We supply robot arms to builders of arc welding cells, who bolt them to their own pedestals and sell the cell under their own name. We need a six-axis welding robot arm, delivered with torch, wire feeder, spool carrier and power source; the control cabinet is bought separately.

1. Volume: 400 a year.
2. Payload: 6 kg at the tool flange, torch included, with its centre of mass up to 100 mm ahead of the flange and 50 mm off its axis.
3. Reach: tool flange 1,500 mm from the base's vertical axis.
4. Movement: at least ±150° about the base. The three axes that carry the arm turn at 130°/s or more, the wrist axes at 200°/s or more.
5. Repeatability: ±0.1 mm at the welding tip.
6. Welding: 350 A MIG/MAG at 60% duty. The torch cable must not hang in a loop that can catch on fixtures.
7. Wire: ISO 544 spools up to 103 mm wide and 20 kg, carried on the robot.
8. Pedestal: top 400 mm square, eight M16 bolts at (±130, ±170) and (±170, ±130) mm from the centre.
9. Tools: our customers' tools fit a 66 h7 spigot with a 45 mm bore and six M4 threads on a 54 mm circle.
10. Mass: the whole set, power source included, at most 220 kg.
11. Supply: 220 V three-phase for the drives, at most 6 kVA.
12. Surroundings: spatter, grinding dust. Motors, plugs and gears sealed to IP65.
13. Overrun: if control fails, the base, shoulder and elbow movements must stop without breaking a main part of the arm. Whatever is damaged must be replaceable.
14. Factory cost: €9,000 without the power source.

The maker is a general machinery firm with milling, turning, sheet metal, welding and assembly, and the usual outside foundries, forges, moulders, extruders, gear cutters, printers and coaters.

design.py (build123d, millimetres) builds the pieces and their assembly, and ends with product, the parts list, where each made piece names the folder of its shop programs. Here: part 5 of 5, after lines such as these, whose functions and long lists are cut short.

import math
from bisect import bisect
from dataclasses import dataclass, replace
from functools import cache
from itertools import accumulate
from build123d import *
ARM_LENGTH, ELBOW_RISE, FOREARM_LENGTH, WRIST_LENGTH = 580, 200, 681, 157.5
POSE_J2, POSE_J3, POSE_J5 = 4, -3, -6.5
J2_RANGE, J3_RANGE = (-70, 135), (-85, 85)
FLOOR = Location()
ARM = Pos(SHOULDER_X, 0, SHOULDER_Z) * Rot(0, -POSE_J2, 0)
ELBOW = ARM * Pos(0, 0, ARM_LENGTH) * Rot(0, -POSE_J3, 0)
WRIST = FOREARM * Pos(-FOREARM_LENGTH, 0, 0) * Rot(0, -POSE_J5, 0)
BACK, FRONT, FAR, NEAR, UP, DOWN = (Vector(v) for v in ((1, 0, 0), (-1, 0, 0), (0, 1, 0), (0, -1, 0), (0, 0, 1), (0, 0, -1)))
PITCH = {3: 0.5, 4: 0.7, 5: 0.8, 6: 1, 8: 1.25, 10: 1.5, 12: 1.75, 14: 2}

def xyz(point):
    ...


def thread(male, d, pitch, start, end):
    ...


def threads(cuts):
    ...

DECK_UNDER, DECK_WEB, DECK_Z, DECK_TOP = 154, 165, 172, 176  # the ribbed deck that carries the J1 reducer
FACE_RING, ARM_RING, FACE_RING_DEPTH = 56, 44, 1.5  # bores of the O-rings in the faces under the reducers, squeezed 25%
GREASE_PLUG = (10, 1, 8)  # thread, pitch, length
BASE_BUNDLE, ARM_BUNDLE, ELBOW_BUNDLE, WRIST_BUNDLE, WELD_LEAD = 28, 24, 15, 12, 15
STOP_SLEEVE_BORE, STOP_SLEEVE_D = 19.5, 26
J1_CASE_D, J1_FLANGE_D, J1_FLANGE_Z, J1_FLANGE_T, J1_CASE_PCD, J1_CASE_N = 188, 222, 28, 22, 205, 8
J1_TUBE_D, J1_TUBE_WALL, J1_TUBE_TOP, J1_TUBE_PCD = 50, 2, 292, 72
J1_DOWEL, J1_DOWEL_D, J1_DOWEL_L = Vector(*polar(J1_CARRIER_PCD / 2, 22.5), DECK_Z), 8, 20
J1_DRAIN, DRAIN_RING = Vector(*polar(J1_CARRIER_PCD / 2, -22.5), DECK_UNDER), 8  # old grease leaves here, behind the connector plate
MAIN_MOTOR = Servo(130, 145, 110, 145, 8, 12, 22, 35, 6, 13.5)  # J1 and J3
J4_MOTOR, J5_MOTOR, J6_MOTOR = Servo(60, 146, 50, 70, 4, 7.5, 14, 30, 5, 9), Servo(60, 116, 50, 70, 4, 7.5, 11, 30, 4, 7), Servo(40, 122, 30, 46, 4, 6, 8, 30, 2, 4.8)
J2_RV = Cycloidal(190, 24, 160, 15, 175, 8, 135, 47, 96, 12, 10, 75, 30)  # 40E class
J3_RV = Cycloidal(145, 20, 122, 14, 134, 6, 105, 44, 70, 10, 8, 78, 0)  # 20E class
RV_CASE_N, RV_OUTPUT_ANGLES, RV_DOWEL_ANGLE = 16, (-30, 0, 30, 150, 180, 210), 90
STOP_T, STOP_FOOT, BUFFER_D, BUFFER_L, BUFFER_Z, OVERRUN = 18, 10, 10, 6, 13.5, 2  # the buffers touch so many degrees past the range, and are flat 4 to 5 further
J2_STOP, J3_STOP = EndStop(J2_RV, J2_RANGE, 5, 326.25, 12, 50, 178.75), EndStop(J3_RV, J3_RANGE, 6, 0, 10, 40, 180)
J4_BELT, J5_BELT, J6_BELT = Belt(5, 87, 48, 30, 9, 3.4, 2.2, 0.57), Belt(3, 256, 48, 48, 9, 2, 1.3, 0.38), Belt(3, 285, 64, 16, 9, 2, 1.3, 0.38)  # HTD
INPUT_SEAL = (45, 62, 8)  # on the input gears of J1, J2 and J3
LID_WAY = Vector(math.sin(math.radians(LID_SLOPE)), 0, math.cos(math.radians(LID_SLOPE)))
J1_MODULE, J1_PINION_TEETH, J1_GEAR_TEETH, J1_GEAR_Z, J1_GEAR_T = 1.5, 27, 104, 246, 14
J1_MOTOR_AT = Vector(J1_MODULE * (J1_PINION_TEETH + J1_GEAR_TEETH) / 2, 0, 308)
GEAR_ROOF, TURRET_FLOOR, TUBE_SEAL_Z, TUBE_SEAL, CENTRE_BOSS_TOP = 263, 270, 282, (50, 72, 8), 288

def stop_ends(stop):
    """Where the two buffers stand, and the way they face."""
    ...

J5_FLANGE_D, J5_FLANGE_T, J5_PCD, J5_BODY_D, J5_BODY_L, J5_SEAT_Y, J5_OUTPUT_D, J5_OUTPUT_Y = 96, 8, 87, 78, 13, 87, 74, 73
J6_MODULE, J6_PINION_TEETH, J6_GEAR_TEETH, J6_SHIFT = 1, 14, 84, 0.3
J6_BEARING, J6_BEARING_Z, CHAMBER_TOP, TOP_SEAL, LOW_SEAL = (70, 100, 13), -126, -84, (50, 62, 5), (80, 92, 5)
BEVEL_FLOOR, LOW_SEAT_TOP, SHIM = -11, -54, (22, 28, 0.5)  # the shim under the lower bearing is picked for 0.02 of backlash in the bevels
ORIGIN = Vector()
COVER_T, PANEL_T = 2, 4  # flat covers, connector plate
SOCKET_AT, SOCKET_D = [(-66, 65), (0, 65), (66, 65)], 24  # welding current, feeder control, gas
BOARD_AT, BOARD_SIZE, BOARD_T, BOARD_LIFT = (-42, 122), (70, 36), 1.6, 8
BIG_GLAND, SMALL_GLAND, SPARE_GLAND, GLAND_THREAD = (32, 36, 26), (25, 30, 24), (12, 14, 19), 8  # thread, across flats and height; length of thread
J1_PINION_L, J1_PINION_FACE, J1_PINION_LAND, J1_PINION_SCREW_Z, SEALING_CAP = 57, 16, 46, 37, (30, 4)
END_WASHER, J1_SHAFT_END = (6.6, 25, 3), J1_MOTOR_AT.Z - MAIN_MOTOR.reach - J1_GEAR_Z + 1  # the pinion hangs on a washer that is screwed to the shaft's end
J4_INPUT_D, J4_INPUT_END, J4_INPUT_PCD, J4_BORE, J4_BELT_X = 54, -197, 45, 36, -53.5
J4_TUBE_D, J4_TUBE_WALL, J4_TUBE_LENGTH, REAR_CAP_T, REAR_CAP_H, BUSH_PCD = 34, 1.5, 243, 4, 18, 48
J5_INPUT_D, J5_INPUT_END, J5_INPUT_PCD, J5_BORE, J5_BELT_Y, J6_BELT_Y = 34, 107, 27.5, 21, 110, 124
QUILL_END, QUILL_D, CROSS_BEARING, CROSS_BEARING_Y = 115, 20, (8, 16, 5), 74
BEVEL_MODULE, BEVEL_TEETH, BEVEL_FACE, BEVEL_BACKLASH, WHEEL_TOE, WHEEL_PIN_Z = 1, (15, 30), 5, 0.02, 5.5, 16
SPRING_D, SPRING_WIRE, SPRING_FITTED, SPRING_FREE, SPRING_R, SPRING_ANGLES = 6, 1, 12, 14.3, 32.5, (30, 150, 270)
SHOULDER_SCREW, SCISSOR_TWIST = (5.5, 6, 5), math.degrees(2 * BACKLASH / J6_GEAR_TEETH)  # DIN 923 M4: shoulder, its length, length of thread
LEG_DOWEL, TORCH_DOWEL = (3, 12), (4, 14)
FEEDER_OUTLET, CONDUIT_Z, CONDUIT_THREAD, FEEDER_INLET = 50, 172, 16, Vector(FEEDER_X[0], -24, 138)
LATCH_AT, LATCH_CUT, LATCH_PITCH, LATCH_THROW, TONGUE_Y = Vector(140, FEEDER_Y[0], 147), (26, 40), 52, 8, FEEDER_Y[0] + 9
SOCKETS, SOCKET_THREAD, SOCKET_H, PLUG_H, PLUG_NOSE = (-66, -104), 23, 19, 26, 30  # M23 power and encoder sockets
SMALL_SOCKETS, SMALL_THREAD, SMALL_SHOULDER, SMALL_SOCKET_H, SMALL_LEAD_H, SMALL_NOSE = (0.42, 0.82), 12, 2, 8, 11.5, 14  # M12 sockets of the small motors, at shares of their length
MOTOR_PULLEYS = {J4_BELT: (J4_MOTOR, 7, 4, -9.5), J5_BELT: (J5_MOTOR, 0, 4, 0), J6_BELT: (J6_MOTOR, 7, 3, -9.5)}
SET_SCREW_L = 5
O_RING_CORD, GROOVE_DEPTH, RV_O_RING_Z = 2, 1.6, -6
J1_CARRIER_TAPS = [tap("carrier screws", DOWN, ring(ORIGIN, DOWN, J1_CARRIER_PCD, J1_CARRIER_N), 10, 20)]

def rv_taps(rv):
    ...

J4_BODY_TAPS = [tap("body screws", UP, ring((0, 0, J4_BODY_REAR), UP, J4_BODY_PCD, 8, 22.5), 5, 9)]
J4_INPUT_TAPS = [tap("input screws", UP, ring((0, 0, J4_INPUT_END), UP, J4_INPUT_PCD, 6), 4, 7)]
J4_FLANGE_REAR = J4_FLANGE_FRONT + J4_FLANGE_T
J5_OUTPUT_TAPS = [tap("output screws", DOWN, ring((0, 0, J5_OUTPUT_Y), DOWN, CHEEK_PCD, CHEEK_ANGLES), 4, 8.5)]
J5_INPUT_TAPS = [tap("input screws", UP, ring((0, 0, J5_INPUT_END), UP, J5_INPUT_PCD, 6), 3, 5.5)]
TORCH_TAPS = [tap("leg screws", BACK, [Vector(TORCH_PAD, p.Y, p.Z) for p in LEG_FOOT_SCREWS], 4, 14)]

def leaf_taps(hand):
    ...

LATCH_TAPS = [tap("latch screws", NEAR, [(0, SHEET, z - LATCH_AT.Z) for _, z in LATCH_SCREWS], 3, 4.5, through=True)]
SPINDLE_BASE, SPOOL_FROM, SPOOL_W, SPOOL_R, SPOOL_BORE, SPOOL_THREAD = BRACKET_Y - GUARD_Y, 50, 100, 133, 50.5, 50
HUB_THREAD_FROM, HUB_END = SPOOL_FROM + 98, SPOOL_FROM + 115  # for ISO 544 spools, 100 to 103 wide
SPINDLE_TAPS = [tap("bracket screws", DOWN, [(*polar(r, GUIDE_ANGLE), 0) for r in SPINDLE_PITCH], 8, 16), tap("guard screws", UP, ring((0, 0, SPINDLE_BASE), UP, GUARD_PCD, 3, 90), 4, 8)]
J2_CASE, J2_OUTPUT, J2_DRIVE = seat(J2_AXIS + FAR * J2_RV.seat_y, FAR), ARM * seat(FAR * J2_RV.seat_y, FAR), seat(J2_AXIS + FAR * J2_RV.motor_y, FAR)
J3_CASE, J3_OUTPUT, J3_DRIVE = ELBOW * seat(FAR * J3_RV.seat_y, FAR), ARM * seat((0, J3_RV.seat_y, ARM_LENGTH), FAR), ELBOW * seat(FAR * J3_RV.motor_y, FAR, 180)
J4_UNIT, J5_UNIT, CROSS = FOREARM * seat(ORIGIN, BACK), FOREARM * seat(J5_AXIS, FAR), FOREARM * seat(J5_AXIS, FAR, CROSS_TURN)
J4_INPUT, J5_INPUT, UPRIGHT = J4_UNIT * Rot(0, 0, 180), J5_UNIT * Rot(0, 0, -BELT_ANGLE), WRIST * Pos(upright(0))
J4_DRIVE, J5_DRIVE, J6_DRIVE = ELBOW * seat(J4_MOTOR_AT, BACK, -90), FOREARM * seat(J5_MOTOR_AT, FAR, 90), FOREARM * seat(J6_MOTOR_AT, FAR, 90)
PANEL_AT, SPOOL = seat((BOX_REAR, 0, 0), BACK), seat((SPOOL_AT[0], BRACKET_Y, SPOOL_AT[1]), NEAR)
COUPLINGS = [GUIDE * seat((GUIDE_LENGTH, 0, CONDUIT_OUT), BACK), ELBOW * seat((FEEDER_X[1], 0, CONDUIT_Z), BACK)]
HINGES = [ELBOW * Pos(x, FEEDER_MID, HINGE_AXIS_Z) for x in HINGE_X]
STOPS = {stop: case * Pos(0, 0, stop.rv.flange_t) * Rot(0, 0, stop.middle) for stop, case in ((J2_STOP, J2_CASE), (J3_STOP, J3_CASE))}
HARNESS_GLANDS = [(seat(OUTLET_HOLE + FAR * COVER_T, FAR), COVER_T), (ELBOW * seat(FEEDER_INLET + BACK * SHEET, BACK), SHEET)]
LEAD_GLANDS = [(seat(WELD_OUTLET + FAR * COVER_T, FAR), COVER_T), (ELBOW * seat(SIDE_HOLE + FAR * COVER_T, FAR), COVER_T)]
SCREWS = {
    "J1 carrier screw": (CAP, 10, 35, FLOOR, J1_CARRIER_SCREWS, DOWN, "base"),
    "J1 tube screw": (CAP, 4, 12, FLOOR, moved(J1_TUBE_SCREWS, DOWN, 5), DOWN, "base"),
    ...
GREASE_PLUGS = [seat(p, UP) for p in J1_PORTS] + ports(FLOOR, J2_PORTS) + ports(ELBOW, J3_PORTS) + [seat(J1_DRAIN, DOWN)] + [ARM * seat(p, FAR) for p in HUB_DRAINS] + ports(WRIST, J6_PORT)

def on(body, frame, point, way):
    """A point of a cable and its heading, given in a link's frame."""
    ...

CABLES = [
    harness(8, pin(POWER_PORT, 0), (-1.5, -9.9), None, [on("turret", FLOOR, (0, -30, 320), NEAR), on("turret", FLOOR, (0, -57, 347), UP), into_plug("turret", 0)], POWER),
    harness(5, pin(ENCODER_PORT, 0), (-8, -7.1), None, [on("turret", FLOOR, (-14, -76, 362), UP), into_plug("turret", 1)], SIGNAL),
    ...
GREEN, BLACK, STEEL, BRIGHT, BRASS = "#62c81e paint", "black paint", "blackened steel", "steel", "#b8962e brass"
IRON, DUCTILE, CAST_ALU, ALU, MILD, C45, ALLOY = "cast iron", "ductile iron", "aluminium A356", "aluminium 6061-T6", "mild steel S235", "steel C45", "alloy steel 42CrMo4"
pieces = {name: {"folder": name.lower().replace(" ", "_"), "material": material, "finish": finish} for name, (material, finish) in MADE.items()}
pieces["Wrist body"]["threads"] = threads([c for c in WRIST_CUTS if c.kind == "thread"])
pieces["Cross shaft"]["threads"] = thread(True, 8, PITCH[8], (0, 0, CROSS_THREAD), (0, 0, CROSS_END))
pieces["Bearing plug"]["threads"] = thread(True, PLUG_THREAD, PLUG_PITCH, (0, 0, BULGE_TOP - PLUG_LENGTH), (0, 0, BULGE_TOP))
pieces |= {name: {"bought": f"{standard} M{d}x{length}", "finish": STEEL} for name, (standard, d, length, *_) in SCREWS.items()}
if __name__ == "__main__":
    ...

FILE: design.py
    def buy(what, material, finish, *parts):
        """Each part of the unit: its name, its grams, and its threads or a finish of its own."""
        for name, grams, *more in parts:
            pieces[name] = {"bought": what, "material": material, "finish": finish} | ({"grams": grams} if grams else {})
            pieces[name] |= {"finish" if isinstance(m, str) else "threads": m for m in more}

    def pulley_thread(belt):
        motor, _, screw, z = MOTOR_PULLEYS[belt]
        return thread(False, screw, PITCH[screw], (motor.key_top + SET_SCREW_L, 0, z), (motor.key_top, 0, z))

    def small_sockets(motor):
        return [t for f in SMALL_SOCKETS for t in thread(True, SMALL_THREAD, 1, *((motor.frame / 2 + h, 0, -f * motor.length) for h in (SMALL_SOCKET_H, SMALL_SHOULDER)))]

    RUBBER = ("rubber NBR", "black rubber")

    SOCKET_THREADS = [t for z in SOCKETS for t in thread(True, SOCKET_THREAD, 1, (MAIN_MOTOR.frame / 2 + SOCKET_H, 0, z), (MAIN_MOTOR.frame / 2 + 9, 0, z))]
    SHAFT_THREAD = thread(False, 6, 1, (0, 0, MAIN_MOTOR.reach), (0, 0, MAIN_MOTOR.reach - 14))
    buy("AC servo motor 130 frame, 220 V 1.3 kW 4.1 N m 3000 rpm, 24 V brake, 17-bit absolute encoder", "steel", BLACK, ("Main motor", 4700, SOCKET_THREADS), ("Main rotor", 1700, BRIGHT, SHAFT_THREAD))
    buy("AC servo motor 130 frame, 220 V 2 kW 6.4 N m 3000 rpm, 24 V brake, 17-bit absolute encoder", "steel", BLACK, ("J2 motor", 6100, SOCKET_THREADS), ("J2 rotor", 2300, BRIGHT, SHAFT_THREAD))
    buy("AC servo motor 60 frame, 220 V 400 W 1.27 N m 3000 rpm, 24 V brake, 17-bit absolute encoder", "steel", BLACK, ("J4 motor", 1300, small_sockets(J4_MOTOR)), ("J4 rotor", 400, BRIGHT))
    buy("AC servo motor 60 frame, 220 V 200 W 0.64 N m 3000 rpm, 24 V brake, 17-bit absolute encoder", "steel", BLACK, ("J5 motor", 1000, small_sockets(J5_MOTOR)), ("J5 rotor", 300, BRIGHT))
    buy("AC servo motor 40 frame, 220 V 100 W 0.32 N m 3000 rpm, 24 V brake, 17-bit absolute encoder", "steel", BLACK, ("J6 motor", 550, small_sockets(J6_MOTOR)), ("J6 rotor", 150, BRIGHT))
    buy("M23 angled servo plug, keyed, 30 A", "zinc", "black plastic", ("Motor plug", 70, thread(False, SOCKET_THREAD, 1, ORIGIN, (0, 0, SOCKET_H - 9))))
    for name, what in (("Power plug", "M-coded, 5 poles and earth, 630 V 8 A"), ("Encoder plug", "A-coded, 8 poles, screened")):
        buy(f"M12 low angled servo plug, keyed, {what}", "zinc", "zinc steel", (name, 14, thread(False, SMALL_THREAD, 1, ORIGIN, (0, 0, SMALL_SOCKET_H - SMALL_SHOULDER))))
    buy("hollow cycloidal reducer RV-50C, 32.54:1, with centre gear m1.5 z104", "steel", BRIGHT, ("J1 case", 6200), ("J1 carrier", 6600, threads(J1_CARRIER_TAPS)), ("J1 centre gear", 1800))
    buy("cycloidal reducer RV-40E, 121:1", "steel", BRIGHT, ("J2 case", 4400), ("J2 output", 4500, threads(rv_taps(J2_RV))), ("J2 input gear", 400))
    buy("cycloidal reducer RV-20E, 121:1", "steel", BRIGHT, ("J3 case", 2000), ("J3 output", 2150, threads(rv_taps(J3_RV))), ("J3 input gear", 550))
    buy("hollow strain wave reducer SHF-32-50-2UH", "steel", STEEL, ("J4 body", 1700, threads(J4_BODY_TAPS)), ("J4 output", 1200), ("J4 input shaft", 290, threads(J4_INPUT_TAPS)))
    buy("flat hollow strain wave reducer SHD-20-80-2UH", "steel", STEEL, ("J5 body", 520), ("J5 output", 320, threads(J5_OUTPUT_TAPS)), ("J5 input shaft", 62, threads(J5_INPUT_TAPS)))
    buy(f"bevel gear m1 z{BEVEL_TEETH[0]}, hardened and lapped with its mate", "steel", BRIGHT, ("Bevel pinion", 0))
    buy(f"bevel gear m1 z{BEVEL_TEETH[1]}, hardened and lapped with its mate", "steel", BRIGHT, ("Bevel wheel", 0))
    buy("shim ring DIN 988 {}x{}x{}".format(*SHIM), "steel", BRIGHT, ("Bevel shim", 0))
    buy(f"compression spring, wire {SPRING_WIRE}, outside {SPRING_D}, free length {SPRING_FREE}, 6 active coils, ends ground, 13.6 N/mm", "spring steel", BRIGHT, ("Scissor spring", 0.8))
    buy("shoulder screw DIN 923 M4x6", "steel", STEEL, ("Scissor screw", 0, thread(True, 4, PITCH[4], DOWN * SHOULDER_SCREW[2], ORIGIN)))
    buy("shaft end washer {}x{}x{}".format(*END_WASHER), "steel", STEEL, ("End washer", 0))
    for axis, belt in (("J4", J4_BELT), ("J5", J5_BELT), ("J6", J6_BELT)):
        buy(f"timing belt HTD {belt.teeth * belt.pitch}-{belt.pitch}M-{belt.width}", "rubber CR", "black rubber", (f"{axis} belt", 0))
        buy(f"timing pulley HTD {belt.pitch}M z{belt.driver}, flanged, with keyway DIN 6885", ALU, "aluminium", (f"{axis} motor pulley", 0, pulley_thread(belt)))
    buy("thin ball bearing 6812-2RS 60x78x10", "steel", BRIGHT, ("Thin bearing outer", 58), ("Thin bearing inner", 46))
    buy("crossed roller bearing RB7013 70x100x13", "steel", BRIGHT, ("J6 bearing outer", 200), ("J6 bearing inner", 150))
    for name, number in (("Cross", 688), ("Low", 6001), ("Top", 6201)):
        pieces |= {f"{name} bearing {part}": {"bought": f"BEARING {number}"} for part in ("outer", "inner")}
    for name, size in (("Tube seal", TUBE_SEAL), ("Input seal", INPUT_SEAL), ("J6 top seal", TOP_SEAL), ("J6 low seal", LOW_SEAL)):
        buy("shaft seal {}x{}x{} NBR".format(*size), *RUBBER, (name, 0))
    for axis, d in (("J1", J1_CASE_D), ("J2", J2_RV.spigot), ("J3", J3_RV.spigot)):
        pieces[f"{axis} O-ring"] = {"bought": f"ORING {d - 2 * GROOVE_DEPTH:g}x{O_RING_CORD}"}
    pieces |= {name: {"bought": f"ORING {d}x{O_RING_CORD}"} for name, d in (("Deck O-ring", FACE_RING), ("Arm O-ring", ARM_RING), ("Drain O-ring", DRAIN_RING))}
    buy("sealing cap {}x{} NBR".format(*SEALING_CAP), *RUBBER, ("Sealing cap", 0))
    for name, size in (("J1 dowel", f"{J1_DOWEL_D}x{J1_DOWEL_L}"), ("J2 dowel", "10x30"), ("J3 dowel", "8x28")):
        pieces[name] = {"bought": f"ISO2338 {size}"}
    pieces |= {name: {"bought": "ISO2338 {}x{}".format(*size)} for name, size in (("Leg dowel", LEG_DOWEL), ("Torch dowel", TORCH_DOWEL))}
    for name, stop in (("J2 stop pin", J2_STOP), ("J3 stop pin", J3_STOP)):
        buy(f"hardened dowel pin ISO 8734 {stop.pin}x{stop.pin_length}", "steel", BRIGHT, (name, 0))
    buy("coiled spring pin ISO 8750 3x18", "spring steel", STEEL, ("Wheel pin", 0))
    buy("coiled spring pin ISO 8750 2x12", "spring steel", STEEL, ("Pinion pin", 0))
    pieces |= {"Cross nut": {"bought": "ISO4032 M8"}, "J2 output washer": {"bought": "ISO7089 M12", "finish": STEEL}}
    buy("parallel key DIN 6885 A 2x2x8", "steel", BRIGHT, ("Cross key", 0))
    buy("screw plug DIN 906 M10x1", "steel", STEEL, ("Grease plug", 0, thread(True, *GREASE_PLUG[:2], (0, 0, -GREASE_PLUG[2]), ORIGIN)))
    buy("eye bolt DIN 580 M10", "steel", "zinc steel", ("Eye bolt", 0, thread(True, 10, 1.5, (0, 0, -17), ORIGIN)))
    buy(f"polyurethane buffer {BUFFER_D}x{BUFFER_L} with M4 stud, 90 Shore A", "rubber PU", "black rubber", ("Stop buffer", 2, thread(True, 4, 0.7, (0, 0, -6), ORIGIN)))
    buy(f"polyurethane spring sleeve {STOP_SLEEVE_BORE}x{STOP_SLEEVE_D}, 90 Shore A", "rubber PU", "black rubber", ("Stop sleeve", 0))
    for name, (d, *_), bundle in (("Harness gland", BIG_GLAND, ARM_BUNDLE), ("Lead gland", SMALL_GLAND, WELD_LEAD)):
        buy(f"split cable gland M{d}x1.5 with strain relief, for a lead or bundle of {bundle}", "PA6", "black plastic", (name, 0, thread(True, d, 1.5, DOWN * GLAND_THREAD, ORIGIN)))
        buy(f"split lock nut M{d}x1.5", "PA6", "black plastic", (f"{name} nut", 0, thread(False, d, 1.5, ORIGIN, UP * 4)))
    buy("cable gland M12x1.5 with blind insert", "brass", "chrome", ("Spare gland", 12, thread(True, SPARE_GLAND[0], 1.5, DOWN * GLAND_THREAD, ORIGIN)))
    for axis, d, wall in (("J1", J1_TUBE_D, J1_TUBE_WALL), ("J4", J4_TUBE_D, J4_TUBE_WALL)):
        buy(f"push-in end bush for tube {d}x{wall}", "PA6", "black plastic", (f"{axis} end bush", 0))
    for name, bundle, grams in (("Base", BASE_BUNDLE, 32), ("Arm", ARM_BUNDLE, 24)):
        buy(f"two-screw twin cable clamp for {bundle} and {WELD_LEAD}, rubber-lined", "steel", BLACK, (f"{name} clamp", grams))
    buy(f"P-clip {WRIST_BUNDLE} mm, band 12 wide, rubber-lined, M5", "steel", BLACK, ("Lead clip", 7))
    buy("bare ring terminal 4 mm2, M5", "copper", "tin", ("Earth lug", 1.5))
    buy("heavy-duty modular connector, size 24B bulkhead housing, keyed: 9 x 40 A 690 V, 12 x 16 A 500 V, 12 x 10 A 250 V and earth", "aluminium", "grey paint", ("Multipole connector", 380))
    buy("heavy-duty connector, size 10B bulkhead housing, keyed: 42 x 10 A 250 V and screen", "aluminium", "grey paint", ("Encoder connector", 220))
    buy("insulated panel coupling M24 with its plug, for welding current 350 A, feeder control or gas", "brass", "black plastic", ("Panel coupling", 110, thread(True, SOCKET_D, 1.5, (0, 0, -14), ORIGIN)))
    buy("lock nut M24x1.5", "brass", "brass", ("Coupling nut", 0, thread(False, SOCKET_D, 1.5, ORIGIN, (0, 0, 5))))
    buy("hexagon standoff M3x8, male and female", "brass", "brass", ("Board post", 0, thread(True, 3, 0.5, (0, 0, -PANEL_T), ORIGIN) + thread(False, 3, 0.5, (0, 0, BOARD_LIFT), (0, 0, BOARD_LIFT - 6))))
    buy("encoder backup battery ER14505 3.6 V, primary cell with fuse, in its holder", "ABS", "black plastic", ("Battery", 28))
    buy("wire conduit coupling M16 with insulating sleeve", "brass", "black paint", ("Conduit coupling", 0, thread(True, CONDUIT_THREAD, 1.5, (0, 0, -12), ORIGIN)))
    buy("lock nut M16x1.5", "brass", "black paint", ("Conduit nut", 0, thread(False, CONDUIT_THREAD, 1.5, ORIGIN, (0, 0, 5))))
    buy("four-roll wire drive 24 V 80 W with gas valve and torch socket, on an insulating foot", "aluminium", BLACK, ("Wire drive", 2600))
    buy("surface hinge 52x50, tapped M4", "zinc", BLACK, ("Fixed leaf", 0, threads(leaf_taps(1))), ("Door leaf", 0, threads(leaf_taps(-1))))
    buy("flush slide latch, sprung, push to close", "zinc", BLACK, ("Latch case", 0, threads(LATCH_TAPS)), ("Latch slider", 0))
    buy("spool hub 50 with friction brake and drive pin, for ISO 544 spools to 103 wide and 20 kg", "aluminium", BLACK, ("Spool spindle", 520, threads(SPINDLE_TAPS)), ("Spool hub", 170, thread(True, SPOOL_THREAD, 2, UP * HUB_THREAD_FROM, UP * HUB_END)))
    pieces["Spool hub"]["material"] = "PA6-GF30"
    buy("spool hub nut M50x2", "PA6-GF30", "black plastic", ("Spool nut", 0, thread(False, SPOOL_THREAD, 2, UP * (SPOOL_FROM + SPOOL_W), UP * (HUB_END + 2))))
    buy("welding wire spool D270", "PS", "black plastic", ("Spool", 0))
    buy("MIG robot torch 350 A, air-cooled, 22 degree neck, with an endless swivel for its cable, insulated from its mount", "aluminium", "aluminium",
        ("Torch body", 620, threads(TORCH_TAPS)), ("Shock sensor", 240, BRASS), ("Neck nut", 150, BRASS), ("Torch neck", 190, "chrome"), ("Gas nozzle", 110, BRASS))
    buy("MIG power source 350 A, 400 V 14 kW", "steel", BLACK,
        ("Welder case", 31000, GREEN), ("Welder front", 1400), ("Welder top", 1300), ("Welder grille", 120, "#4ea51c paint"), ("Welder handle", 90), ("Welder foot", 45))

    def copies(name, *numbers):
        """The copies of a piece: those with the numbers given, or all of a screw's."""
        return [f"{name}-{k}" for k in numbers or range(1, len(SCREWS[name][4]) + 1 if name in SCREWS else 2)]

    def each(*names):
        return [c for name in names for c in (copies(name) if isinstance(name, str) else copies(*name))]

    WASHERS = range(1, len(RV_OUTPUT_ANGLES) + 1)
    GLAND_PARTS = ("Harness gland", "Harness gland nut", "Lead gland", "Lead gland nut")
    bodies = {
        "base": each("Base"),
        "turret": each("Turret", "J1 case", "J1 O-ring", "Thin bearing outer", "Tube seal", ("Input seal", 1, 2), "Main motor", "J2 motor", ("Motor plug", 1, 2, 3, 4), ("Grease plug", 1, 2, 3, 4), "J2 case", "J2 O-ring",
                       "Shoulder cap", "Turret lid", "Outlet plate", ("Eye bolt", 1, 2), "Spool bracket", "Conduit guide", "Spool spindle", "Guard disc", "Guard band", "Conduit coupling", "Conduit nut",
                       "J2 stop", ("Stop buffer", 1, 2), *[(name, 1) for name in GLAND_PARTS]),
        "lower arm": each("Lower arm", "J2 output", "J2 dowel", "J3 output", "J3 dowel", ("Arm O-ring", 1, 2), ("J2 output washer", *WASHERS), ("Arm clamp", 1, 2),
                          ("J3 load plate", 1, 2), "J2 stop pin", "J3 stop pin", ("Grease plug", 8, 9)),
        "elbow": each("Elbow", "J3 case", "J3 O-ring", ("Input seal", 3), ("Main motor", 2), ("Motor plug", 5, 6), ("Grease plug", 5, 6), "Side plate", "J4 body", "J4 motor", "J4 motor plate", "J4 belt",
                      ("Thin bearing outer", 2), "J4 rear cap", "J4 belt cover", "J4 tube flange", "J4 cable tube", "Feeder riser", "Feeder shelf", "Feeder chassis", ("Feeder post", 1, 2), "Feeder cover",
                      ("Fixed leaf", 1, 2), "Wire drive", ("Conduit coupling", 2), ("Conduit nut", 2), "J3 stop", ("Stop buffer", 3, 4), *[(name, 2) for name in GLAND_PARTS], "Lead clip", "J4 end bush", "Power plug", "Encoder plug"),
        "forearm": each("Forearm", "Forearm cover", "J4 output", "J5 body", "J5 motor", "J5 motor plate", "J5 belt", "J6 motor", "J6 motor plate", "J6 belt",
                        "J4 front bush", ("Lead clip", 2), ("Power plug", 2, 3), ("Encoder plug", 2, 3), ("Spare gland", 1, 2)),
        "wrist": each("Wrist body", "J5 output", "Quill", ("Cross bearing outer", 1, 2), "Low bearing outer", "Top bearing outer", "Bearing plug", "J6 bearing outer", "J6 top seal", "J6 low seal", "Bearing retainer", "Bevel shim", ("Grease plug", 10)),
        "flange": each("J6 spindle", "J6 bearing inner", "Ring gear", "Tool flange", "Torch disc", "Torch leg", "Torch body", "Shock sensor", "Neck nut", "Torch neck", "Gas nozzle",
                       "Scissor gear", ("Scissor spring", 1, 2, 3), ("Scissor screw", 1, 2, 3), ("Leg dowel", 1, 2), ("Torch dowel", 1, 2)),
        "J1 gear": each("J1 centre gear", "Thin bearing inner"),
        "J1 rotor": each("Main rotor", "J1 pinion", "Sealing cap", "End washer"),
        "J2 rotor": each("J2 rotor", "J2 input gear"),
        "J3 rotor": each(("Main rotor", 2), "J3 input gear"),
        "J4 input": each("J4 input shaft", "J4 drive tube", ("Thin bearing inner", 2)),
        "J4 rotor": each("J4 rotor", "J4 motor pulley"),
        "J5 input": each("J5 input shaft", "J5 pulley"),
        "J5 rotor": each("J5 rotor", "J5 motor pulley"),
        "J6 upright": each("Pinion shaft", "Bearing spacer", "Bevel wheel", "Wheel pin", "Low bearing inner", "Top bearing inner"),
        "J6 cross": each("Cross shaft", "J6 pulley", "Cross key", "Cross nut", "Bevel pinion", "Pinion pin", ("Cross bearing inner", 1, 2)),
        "J6 rotor": each("J6 rotor", "J6 motor pulley"),
        "spool": each("Spool hub", "Spool", "Spool nut"),
        "feeder door": each("Feeder door", ("Door leaf", 1, 2), "Latch case"),
        "latch": each("Latch slider"),
    }
    for name, screw in SCREWS.items():
        bodies[screw[-1]] += copies(name)

    def hinge(name, carrier, moves, frame, point=ORIGIN, way=UP, **more):
        _, at, axis = on(carrier, frame, point, way)
        return {"name": name, "type": "hinge", "on": carrier, "moves": moves, "at": xyz(at), "axis": xyz(axis)} | more

    def rotor(name, carrier, frame, point=ORIGIN, way=UP):
        return hinge(name, carrier, name, frame, point, way)

    def drive(joint, by, rated, peak, speed):
        return {"joint": joint, "by": by, "rated": rated, "peak": peak, "speed": speed, "brake": True}

    def put(way, travel, *names, frame=FLOOR):
        return {"put": each(*names), "from": xyz(on(None, frame, ORIGIN, way)[2]), "travel": travel}

    def screwed(name, travel=0):
        _, _, length, frame, _, way, _ = SCREWS[name]
        return put(way, travel or length + 10, name, frame=frame)

    def first(*names):
        return {"put": each(*names)}

    def group(name, *steps):
        return {"group": name, "steps": list(steps)}

    def fitted(name, way, travel, frame=FLOOR):
        return put(way, travel, frame=frame) | {"put": ["@" + name]}

    def wound(name):
        # a belt is an endless loop: with the motor slid in, it is laid on the flanged pulley and pushed sideways on to the plain one
        return first(name) | {"in_place": "wound"}

    def motor_group(axis, frame, number):
        return group(f"{axis} motor", first(f"{axis} motor", f"{axis} rotor"), put(UP, 50, f"{axis} motor plate", frame=frame), screwed(f"{axis} motor screw", 160), put(UP, 50, f"{axis} motor pulley", frame=frame), screwed(f"{axis} pulley screw", 30),
                     put(BACK, 20, ("Power plug", number), ("Encoder plug", number), frame=frame))

    def buffered(axis, stop, *numbers):
        buffers = [put(way, 20, ("Stop buffer", k), frame=STOPS[stop]) for k, (_, way) in zip(numbers, stop_ends(stop))]
        return group(f"{axis} stop", first(f"{axis} stop"), *buffers), fitted(f"{axis} stop", FAR, 40), screwed(f"{axis} stop screw", 70)

    def glanded(name, number, glands):
        place = glands[number - 1][0]
        return put(UP, 20, (name, number), frame=place), put(DOWN, 20, (f"{name} nut", number), frame=place)

    def plugged(*numbers):
        return [put(UP, 30, ("Grease plug", k), frame=GREASE_PLUGS[k - 1]) for k in numbers]

    # The thin bearing is pressed on to the J1 centre gear at the bench, and its outer ring slides into the turret (H7) with the reducer.
    # The harness is pulled in before clamps, glands and covers. The J5 and J6 motors are plugged in before they are lowered into their box.
    # The J4 belt runs round the wrist's leads, which are unplugged and drawn back to change it.
    # Covers and retainer go on with liquid gasket
    order = [
        first("Base"), put(UP, 60, "J1 stop pin"), screwed("Stop pin screw", 90), put(UP, 50, "Stop sleeve"), *plugged(7), put(UP, 100, "Deck O-ring", "Drain O-ring"),
        group("turret",
              first("Turret"), put(DOWN, 80, "Tube seal"), put(UP, 260, ("Grease plug", 1, 2)),
              group("J1 reducer", first("J1 case", "J1 carrier", "J1 centre gear"), put(DOWN, 20, "J1 dowel"), put(UP, 20, "Thin bearing outer", "Thin bearing inner"), put(UP, 60, "J1 O-ring")),
              fitted("J1 reducer", DOWN, 90), screwed("J1 case screw", 70), put(UP, 240, "Input seal"),
              group("J1 motor", first("Main motor", "Main rotor"), put(DOWN, 50, "J1 pinion"), put(DOWN, 40, "End washer"), screwed("J1 end screw", 50), screwed("J1 pinion screw", 30), put(DOWN, 20, "Sealing cap")),
              fitted("J1 motor", UP, 320), screwed("J1 motor screw", 240)),
        fitted("turret", UP, 140), screwed("J1 carrier screw", 220),
        group("J1 tube", first("J1 cable tube"), put(DOWN, 30, "J1 tube collar"), put(UP, 160, ("Deck O-ring", 2)), put(UP, 20, "J1 end bush"), put(DOWN, 20, ("J1 end bush", 2))),
        fitted("J1 tube", DOWN, 320), screwed("J1 tube screw", 190),
        put(DOWN, 170, "Earth lug"), screwed("Earth screw", 180), put(DOWN, 110, "Base clamp"), screwed("Base clamp screw", 120),
        *[first(("Motor plug", k + 1)) | {"path": [[-12, 0, 0], [0, 0, 168 + z], [80, 0, 0], [0, 0, 200]]} for k, z in enumerate(SOCKETS)],
        put(NEAR, 170, ("Input seal", 2)),
        group("J2 reducer", first("J2 case", "J2 output", "J2 input gear"), put(NEAR, 50, "J2 O-ring")), fitted("J2 reducer", FAR, 130), screwed("J2 case screw", 70), *buffered("J2", J2_STOP, 1, 2),
        put(NEAR, 220, "J2 motor", "J2 rotor"), screwed("J2 motor screw", 200), screwed("J2 draw screw", 90),
        first(("Motor plug", 4)) | {"path": [[12, 0, 0], [76, 30, -8], [0, 0, 200]]}, first(("Motor plug", 3)) | {"path": [[12, 0, 0], [76, 0, -8], [0, 0, 200]]},
        *plugged(3, 4), put(FAR, 40, "J2 dowel"),
        group("arm", first("Lower arm"), put(NEAR, 20, ("Arm O-ring", 1, 2)), put(NEAR, 60, "J2 stop pin", "J3 stop pin"), *plugged(8, 9)),
        fitted("arm", FAR, 60), put(FAR, 70, ("J2 output washer", *WASHERS)), screwed("J2 output screw", 110),
        group("elbow",
              first("Elbow"), put(NEAR, 40, ("Input seal", 3)),
              group("J3 reducer", first("J3 case", "J3 output", "J3 input gear"), put(NEAR, 90, "J3 O-ring")), fitted("J3 reducer", FAR, 140), screwed("J3 case screw", 70), *buffered("J3", J3_STOP, 3, 4),
              put(NEAR, 120, ("Main motor", 2), ("Main rotor", 2)), screwed("J3 motor screw", 190), screwed("J3 draw screw", 120), put(FRONT, 30, ("Motor plug", 5, 6), frame=ELBOW),
              *plugged(5, 6), put(FAR, 40, "J3 dowel")),
        fitted("elbow", NEAR, 60), put(FAR, 60, ("J3 load plate", 1, 2)), screwed("J3 output screw", 90), put(FAR, 70, ("Arm clamp", 1, 2)), screwed("Ramp screw", 70), screwed("Arm clamp screw", 70),
        group("wrist",
              first("Wrist body"), *plugged(10), put(UP, 140, "Bevel shim", frame=WRIST),
              group("upright shaft", first("Pinion shaft"), put(UP, 130, "Low bearing outer", "Low bearing inner", frame=WRIST), put(UP, 120, "Bearing spacer", frame=WRIST), put(UP, 40, "Bevel wheel", frame=WRIST),
                    put(BACK, 40, "Wheel pin", frame=WRIST), put(UP, 30, "Top bearing outer", "Top bearing inner", frame=WRIST)),
              fitted("upright shaft", UP, 180, WRIST), put(UP, 30, "Bearing plug", frame=WRIST), put(DOWN, 70, "J6 top seal", frame=WRIST),
              group("spindle",
                    first("J6 spindle"), group("retainer", first("Bearing retainer"), put(DOWN, 20, "J6 low seal", frame=WRIST)), fitted("retainer", UP, 80, WRIST),
                    put(UP, 70, "J6 bearing outer", "J6 bearing inner", frame=WRIST), put(UP, 60, "Ring gear", frame=WRIST), screwed("Ring gear screw", 60),
                    put(UP, 40, ("Scissor spring", 1, 2, 3), frame=WRIST), put(UP, 40, "Scissor gear", frame=WRIST), put(UP, 40, ("Scissor screw", 1, 2, 3), frame=WRIST)),
              fitted("spindle", DOWN, 80, WRIST), screwed("Retainer screw", 40),
              group("quill", first("Cross shaft"), put(NEAR, 30, "Cross bearing outer", "Cross bearing inner"), put(NEAR, 30, "Bevel pinion"), put(BACK, 30, "Pinion pin", frame=CROSS), put(FAR, 70, "Quill"),
                    put(FAR, 30, ("Cross bearing outer", 2), ("Cross bearing inner", 2)), put(BACK, 20, "Cross key", frame=CROSS)),
              fitted("quill", FAR, 30)),
        group("forearm",
              first("Forearm"), put(BACK, 20, ("Spare gland", 1, 2), frame=ELBOW), put(FAR, 90, ("Lead clip", 2)), screwed("Forearm clip screw", 90),
              put(BACK, 50, "J4 front bush", frame=ELBOW), put(BACK, 40, "J4 body", "J4 output", "J4 input shaft", frame=ELBOW), screwed("J4 flange screw", 80),
              put(NEAR, 50, "J5 body", "J5 output", "J5 input shaft"), screwed("J5 case screw"), fitted("wrist", NEAR, 80), screwed("Cheek screw", 70),
              put(FAR, 40, "J5 pulley"), screwed("J5 input screw", 40), motor_group("J5", J5_DRIVE, 2), fitted("J5 motor", FAR, 160), wound("J5 belt"), screwed("J5 plate screw", 40),
              put(FAR, 30, "J6 pulley"), put(FAR, 20, "Cross nut"), motor_group("J6", J6_DRIVE, 3), fitted("J6 motor", FAR, 160), wound("J6 belt"), screwed("J6 plate screw", 40),
              put(FAR, 30, "Forearm cover"), screwed("Forearm cover screw")),
        fitted("forearm", FRONT, 60, ELBOW), screwed("J4 body screw", 190), put(BACK, 180, "J4 drive tube", frame=ELBOW), screwed("Drive tube screw", 190),
        motor_group("J4", J4_DRIVE, 1), fitted("J4 motor", FRONT, 50, ELBOW), wound("J4 belt"), screwed("J4 plate screw", 40),
        put(UP, 30, "Feeder riser", frame=ELBOW), screwed("Riser screw", 240), put(UP, 30, "Feeder shelf", frame=ELBOW), screwed("Shelf screw", 240),
        put(BACK, 30, ("Thin bearing outer", 2), ("Thin bearing inner", 2), frame=ELBOW), put(BACK, 30, "J4 rear cap", frame=ELBOW), screwed("Rear cap screw"), put(BACK, 40, "J4 belt cover", frame=ELBOW), screwed("J4 cover screw"),
        group("J4 tube", first("J4 cable tube"), put(BACK, 20, "J4 tube flange", frame=ELBOW), put(BACK, 20, "J4 end bush", frame=ELBOW)), fitted("J4 tube", BACK, 260, ELBOW), screwed("J4 tube screw"),
        group("side plate", first("Side plate"), *glanded("Lead gland", 2, LEAD_GLANDS)), fitted("side plate", FAR, 20), screwed("Side plate screw"),
        group("outlet plate", first("Outlet plate"), *glanded("Harness gland", 1, HARNESS_GLANDS), *glanded("Lead gland", 1, LEAD_GLANDS)), fitted("outlet plate", FAR, 20), screwed("Outlet screw"),
        put(NEAR, 60, "Shoulder cap"), screwed("Cap screw", 90), put(LID_WAY, 30, "Turret lid"), screwed("Lid screw"), put(UP, 25, ("Eye bolt", 1, 2)),
        group("connector plate",
              first("Connector plate"), put(BACK, 30, "Multipole connector", "Encoder connector"), screwed("Connector screw", 40), put(BACK, 40, ("Panel coupling", 1, 2, 3)), put(FRONT, 30, ("Coupling nut", 1, 2, 3)),
              put(FRONT, 20, ("Board post", 1, 2, 3, 4)), put(FRONT, 20, "Battery board"), screwed("Board screw"), put(FRONT, 20, "Battery"), screwed("Battery screw", 30)),
        fitted("connector plate", BACK, 50), screwed("Connector plate screw"),
        put(DOWN, 20, "Tool flange", frame=WRIST), screwed("Flange screw"),
        group("leg", first("Torch leg"), put(UP, 20, ("Leg dowel", 1, 2), frame=WRIST), put(FRONT, 20, ("Torch dowel", 1, 2), frame=WRIST), put(UP, 20, "Torch disc", frame=WRIST), screwed("Leg screw")),
        fitted("leg", DOWN, 20, WRIST), screwed("Torch disc screw", 150),
        put(FRONT, 90, "Torch body", "Shock sensor", "Neck nut", "Torch neck", "Gas nozzle", frame=WRIST), screwed("Torch screw"),
        group("feeder",
              first("Feeder chassis"), *glanded("Harness gland", 2, HARNESS_GLANDS), put(UP, 210, ("Feeder post", 1, 2), frame=ELBOW), screwed("Front post screw"), screwed("Rear post screw"),
              put(BACK, 30, ("Conduit coupling", 2), frame=ELBOW), put(FRONT, 20, ("Conduit nut", 2), frame=ELBOW), put(FRONT, 20, "Lead clip", frame=ELBOW), screwed("Feeder clip screw")),
        fitted("feeder", UP, 200, ELBOW), screwed("Chassis screw", 220), put(UP, 220, "Wire drive", frame=ELBOW), screwed("Wire drive screw", 220),
        group("hood",
              first("Feeder cover"), *[put(UP, 20, ("Fixed leaf", k), ("Door leaf", k), frame=ELBOW) for k in (1, 2)], screwed("Fixed leaf screw"),
              group("door", first("Feeder door"), put(FAR, 30, "Latch case", "Latch slider"), screwed("Latch screw")), fitted("door", NEAR, 60), screwed("Door leaf screw")),
        fitted("hood", UP, 220, ELBOW), screwed("Feeder cover screw"),
        group("spool carrier",
              first("Spool bracket"), put(NEAR, 30, "Spool spindle", "Spool hub"), put(FAR, 160, "Conduit guide"), screwed("Spindle screw"),
              put(UP, 30, "Conduit coupling", frame=COUPLINGS[0]), put(DOWN, 20, "Conduit nut", frame=COUPLINGS[0])),
        fitted("spool carrier", NEAR, 60), screwed("Bracket screw"),
        group("guard", first("Guard disc"), put(NEAR, 20, "Guard band")), fitted("guard", NEAR, 140), screwed("Guard screw", 130), put(NEAR, 130, "Spool"), put(NEAR, 30, "Spool nut"),
        put(BACK, 100, "Welder case", "Welder front", "Welder top", ("Welder grille", 1, 2), ("Welder handle", 1, 2), ("Welder foot", 1, 2, 3, 4)),
    ]

    PRESSED = [
        ("J1 dowel-1", "J1 carrier-1"), ("J2 dowel-1", "J2 output-1"), ("J3 dowel-1", "J3 output-1"), ("Pinion pin-1", "Cross shaft-1"), ("Wheel pin-1", "Pinion shaft-1"), ("Sealing cap-1", "J1 pinion-1"),
        ("Tube seal-1", "Turret-1"), ("Input seal-1", "Turret-1"), ("Input seal-2", "Turret-1"), ("Input seal-3", "Elbow-1"), ("J6 top seal-1", "Wrist body-1"), ("J6 low seal-1", "Bearing retainer-1"),
        ("Thin bearing inner-1", "J1 centre gear-1"), ("Thin bearing inner-2", "J4 drive tube-1"),
        *[(f"Cross bearing {part}-{k}", seat_of) for k in (1, 2) for part, seat_of in (("outer", "Quill-1"), ("inner", "Cross shaft-1"))],
        ("Low bearing inner-1", "Pinion shaft-1"), ("Top bearing inner-1", "Pinion shaft-1"), ("Stop sleeve-1", "J1 stop pin-1"), ("J2 stop pin-1", "Lower arm-1"), ("J3 stop pin-1", "Lower arm-1"),
        ("J1 end bush-1", "J1 cable tube-1"), ("J1 end bush-2", "J1 cable tube-1"), ("J4 end bush-1", "J4 cable tube-1"), *[(f"{name} dowel-{k}", "Torch leg-1") for name in ("Leg", "Torch") for k in (1, 2)],
        ("J6 bearing outer-1", "Wrist body-1"), ("J6 bearing inner-1", "J6 spindle-1"),
    ]
    # the plug is screwed down until the upright shaft's bearings have no play, and medium threadlocker keeps it there
    GLUED = [("Bearing plug-1", "Wrist body-1"), ("Quill-1", "Wrist body-1"), ("J1 cable tube-1", "J1 tube collar-1"), ("J4 cable tube-1", "J4 tube flange-1"), ("Guard band-1", "Guard disc-1")]

    product = {
        "name": "Six-axis arc welding robot LHZ1500-B-6",
        "yearly": 400,
        "pieces": pieces,
        "bodies": bodies,
        "joins": [[*pair, "press"] for pair in PRESSED] + [[*pair, "glue"] for pair in GLUED],
        "joints": [
            hinge("J1", "base", "turret", FLOOR, (0, 0, DECK_Z), range=[-165, 165]),
            hinge("J2", "turret", "lower arm", ARM, FAR * J2_RV.seat_y, NEAR, range=[end - POSE_J2 for end in J2_RANGE]),
            hinge("J3", "lower arm", "elbow", ELBOW, FAR * J3_RV.seat_y, NEAR, range=[end - POSE_J3 for end in J3_RANGE]),
            hinge("J4", "elbow", "forearm", J4_UNIT, UP * J4_FLANGE_REAR, range=[-150, 150]),
            hinge("J5", "forearm", "wrist", WRIST, FAR * J5_SEAT_Y, NEAR, range=[-240 - POSE_J5, 30 - POSE_J5]),
            hinge("J6", "wrist", "flange", WRIST, UP * J6_BEARING_Z, range=[-360, 360]),
            rotor("J1 gear", "turret", FLOOR, UP * J1_GEAR_Z), rotor("J1 rotor", "turret", FLOOR, J1_MOTOR_AT),
            rotor("J2 rotor", "turret", J2_DRIVE, way=DOWN), rotor("J3 rotor", "elbow", J3_DRIVE, way=DOWN),
            rotor("J4 input", "elbow", J4_UNIT, UP * J4_INPUT_END), rotor("J4 rotor", "elbow", J4_DRIVE),
            rotor("J5 input", "forearm", J5_UNIT, UP * J5_INPUT_END, DOWN), rotor("J5 rotor", "forearm", J5_DRIVE, way=DOWN),
            rotor("J6 upright", "wrist", UPRIGHT), rotor("J6 cross", "wrist", CROSS, UP * CROSS_BEARING_Y), rotor("J6 rotor", "forearm", J6_DRIVE),
            hinge("spool", "turret", "spool", SPOOL, UP * SPOOL_FROM, holds_by=["Spool spindle-1", "Spool hub-1"]),
            hinge("feeder door", "elbow", "feeder door", HINGES[0], way=FRONT, range=[0, 180], holds_by="hand", after={"latch": LATCH_THROW}),
            hinge("latch", "feeder door", "latch", ELBOW, LATCH_AT, range=[0, LATCH_THROW], holds_by="hand") | {"type": "slide"},
        ],
        "couples": [
            {"follows": "J1 gear", "drive": "J1", "ratio": -32.54, "between": ["J1 centre gear-1", "J1 carrier-1"], "unit": True},
            {"follows": "J1 rotor", "drive": "J1 gear", "ratio": -J1_GEAR_TEETH / J1_PINION_TEETH, "between": ["J1 pinion-1", "J1 centre gear-1"]},
            {"follows": "J2 rotor", "drive": "J2", "ratio": 121, "between": ["J2 input gear-1", "J2 output-1"], "unit": True},
            {"follows": "J3 rotor", "drive": "J3", "ratio": -121, "between": ["J3 input gear-1", "J3 output-1"], "unit": True},
            {"follows": "J4 input", "drive": "J4", "ratio": -50, "between": ["J4 input shaft-1", "J4 output-1"], "unit": True},
            {"follows": "J4 rotor", "drive": "J4 input", "between": ["J4 motor pulley-1", "J4 drive tube-1"], "belt": "J4 belt-1"},
            {"follows": "J5 input", "drive": "J5", "ratio": -80, "between": ["J5 input shaft-1", "J5 output-1"], "unit": True},
            {"follows": "J5 rotor", "drive": "J5 input", "between": ["J5 motor pulley-1", "J5 pulley-1"], "belt": "J5 belt-1"},
            {"follows": "J6 upright", "drive": "J6", "ratio": -J6_GEAR_TEETH / J6_PINION_TEETH, "between": ["Pinion shaft-1", "Ring gear-1"]},
            {"follows": "J6 cross", "drive": "J6 upright", "ratio": -BEVEL_TEETH[1] / BEVEL_TEETH[0], "between": ["Bevel pinion-1", "Bevel wheel-1"]},
            {"follows": "J6 rotor", "drive": "J6 cross", "between": ["J6 motor pulley-1", "J6 pulley-1"], "belt": "J6 belt-1"},
        ],
        # Motor torque x ratio x efficiency, no more than the gearing bears. J2 and J3 are their reducers' ratings for 6000 hours at 15 rpm;
        # at full stretch with the rated load they work over these, at under half of what they allow for starting and stopping.
        "drives": [
            drive("J1", ["Main motor-1", "Main rotor-1"], 410, 1225, 148),
            drive("J2", ["J2 motor-1", "J2 rotor-1"], 412, 1029, 148),
            drive("J3", ["Main motor-2", "Main rotor-2"], 167, 412, 148),
            drive("J4", ["J4 motor-1", "J4 rotor-1"], 68, 200, 222),
            drive("J5", ["J5 motor-1", "J5 rotor-1"], 24, 51, 222),
            drive("J6", ["J6 motor-1", "J6 rotor-1"], 8, 20, 360) | {"with": "J5"},
        ],
        "tools": [{"on": "Tool flange-1", "at": xyz(on(None, WRIST, DOWN * WRIST_LENGTH, DOWN)[1]), "payload_kg": 6}],

        # Rails, all from the controller's cabinet, whose stop button and contactor cut the drives:
        #   220 V three-phase from six servo drives, rated / peak: J1 7.5 / 22.5 A, J2 10 / 20 A, J3 7.5 / 10 A (1.5 mm2), by the power connector's nine 40 A contacts;
        #     J4 2.8 / 8 A, J5 1.6 / 4 A, J6 1.1 / 3 A (0.5 mm2), by nine of its twelve 16 A contacts
        #   24 V 3.5 A from its six brake relays, by the twelve 10 A contacts: one pair in each motor's power lead, with the earth core
        #   each lead is thin-walled ETFE cores in a braid, 8 across for 1.5 mm2 and 5 to 6 for 0.5 mm2
        #   earth, 4 mm2, from the power connector to its own screw under the base's deck
        #   5 V 0.6 A and a serial pair from each drive to its absolute encoder, by 24 contacts of the encoder connector, which the power plug does not fit
        #   3.6 V 0.3 mA from the battery, through the battery board, to the six encoders' turn counters
        # From the power source, by the panel couplings: welding current 350 A at 60% duty (70 mm2, 25 W a metre), feeder motor and gas valve 24 V 5 A, shielding gas; the torch cable takes current, gas and wire on from the feeder.
        # The shock sensor's pair, 24 V to a stop input, runs inside the torch cable and the feeder's control cable
        # The power source's own mains lead, work return lead and gas bottle are left out
        "cables": CABLES,
        "order": order,
        "show": [
            {"move": {"J1": -45, "J2": 26, "J3": 8, "J4": 25, "J5": -52, "J6": -90}, "seconds": 1.5},
            {"move": {"J1": 0, "J2": 20, "J3": 16, "J4": 0, "J5": -46, "J6": 90}, "seconds": 1.5, "steady": True},
            {"move": {"J1": 45, "J2": 26, "J3": 8, "J4": -25, "J5": -52, "J6": 280}, "seconds": 1.5, "steady": True},
            {"move": {"J1": 0, "J2": 0, "J3": 0, "J4": 0, "J5": 0, "J6": 0}, "seconds": 1.5},
        ],
        "stands": False,
        "mounted": ["Base-1"],
        "spec": {"grams": 198000, "volts": 220, "watts": 5300, "mates": [["Tool flange-1", "PCD 54"]], "loads": [{"on": "Spool hub-1", "newtons": 200, "way": xyz(DOWN)}]},
    }
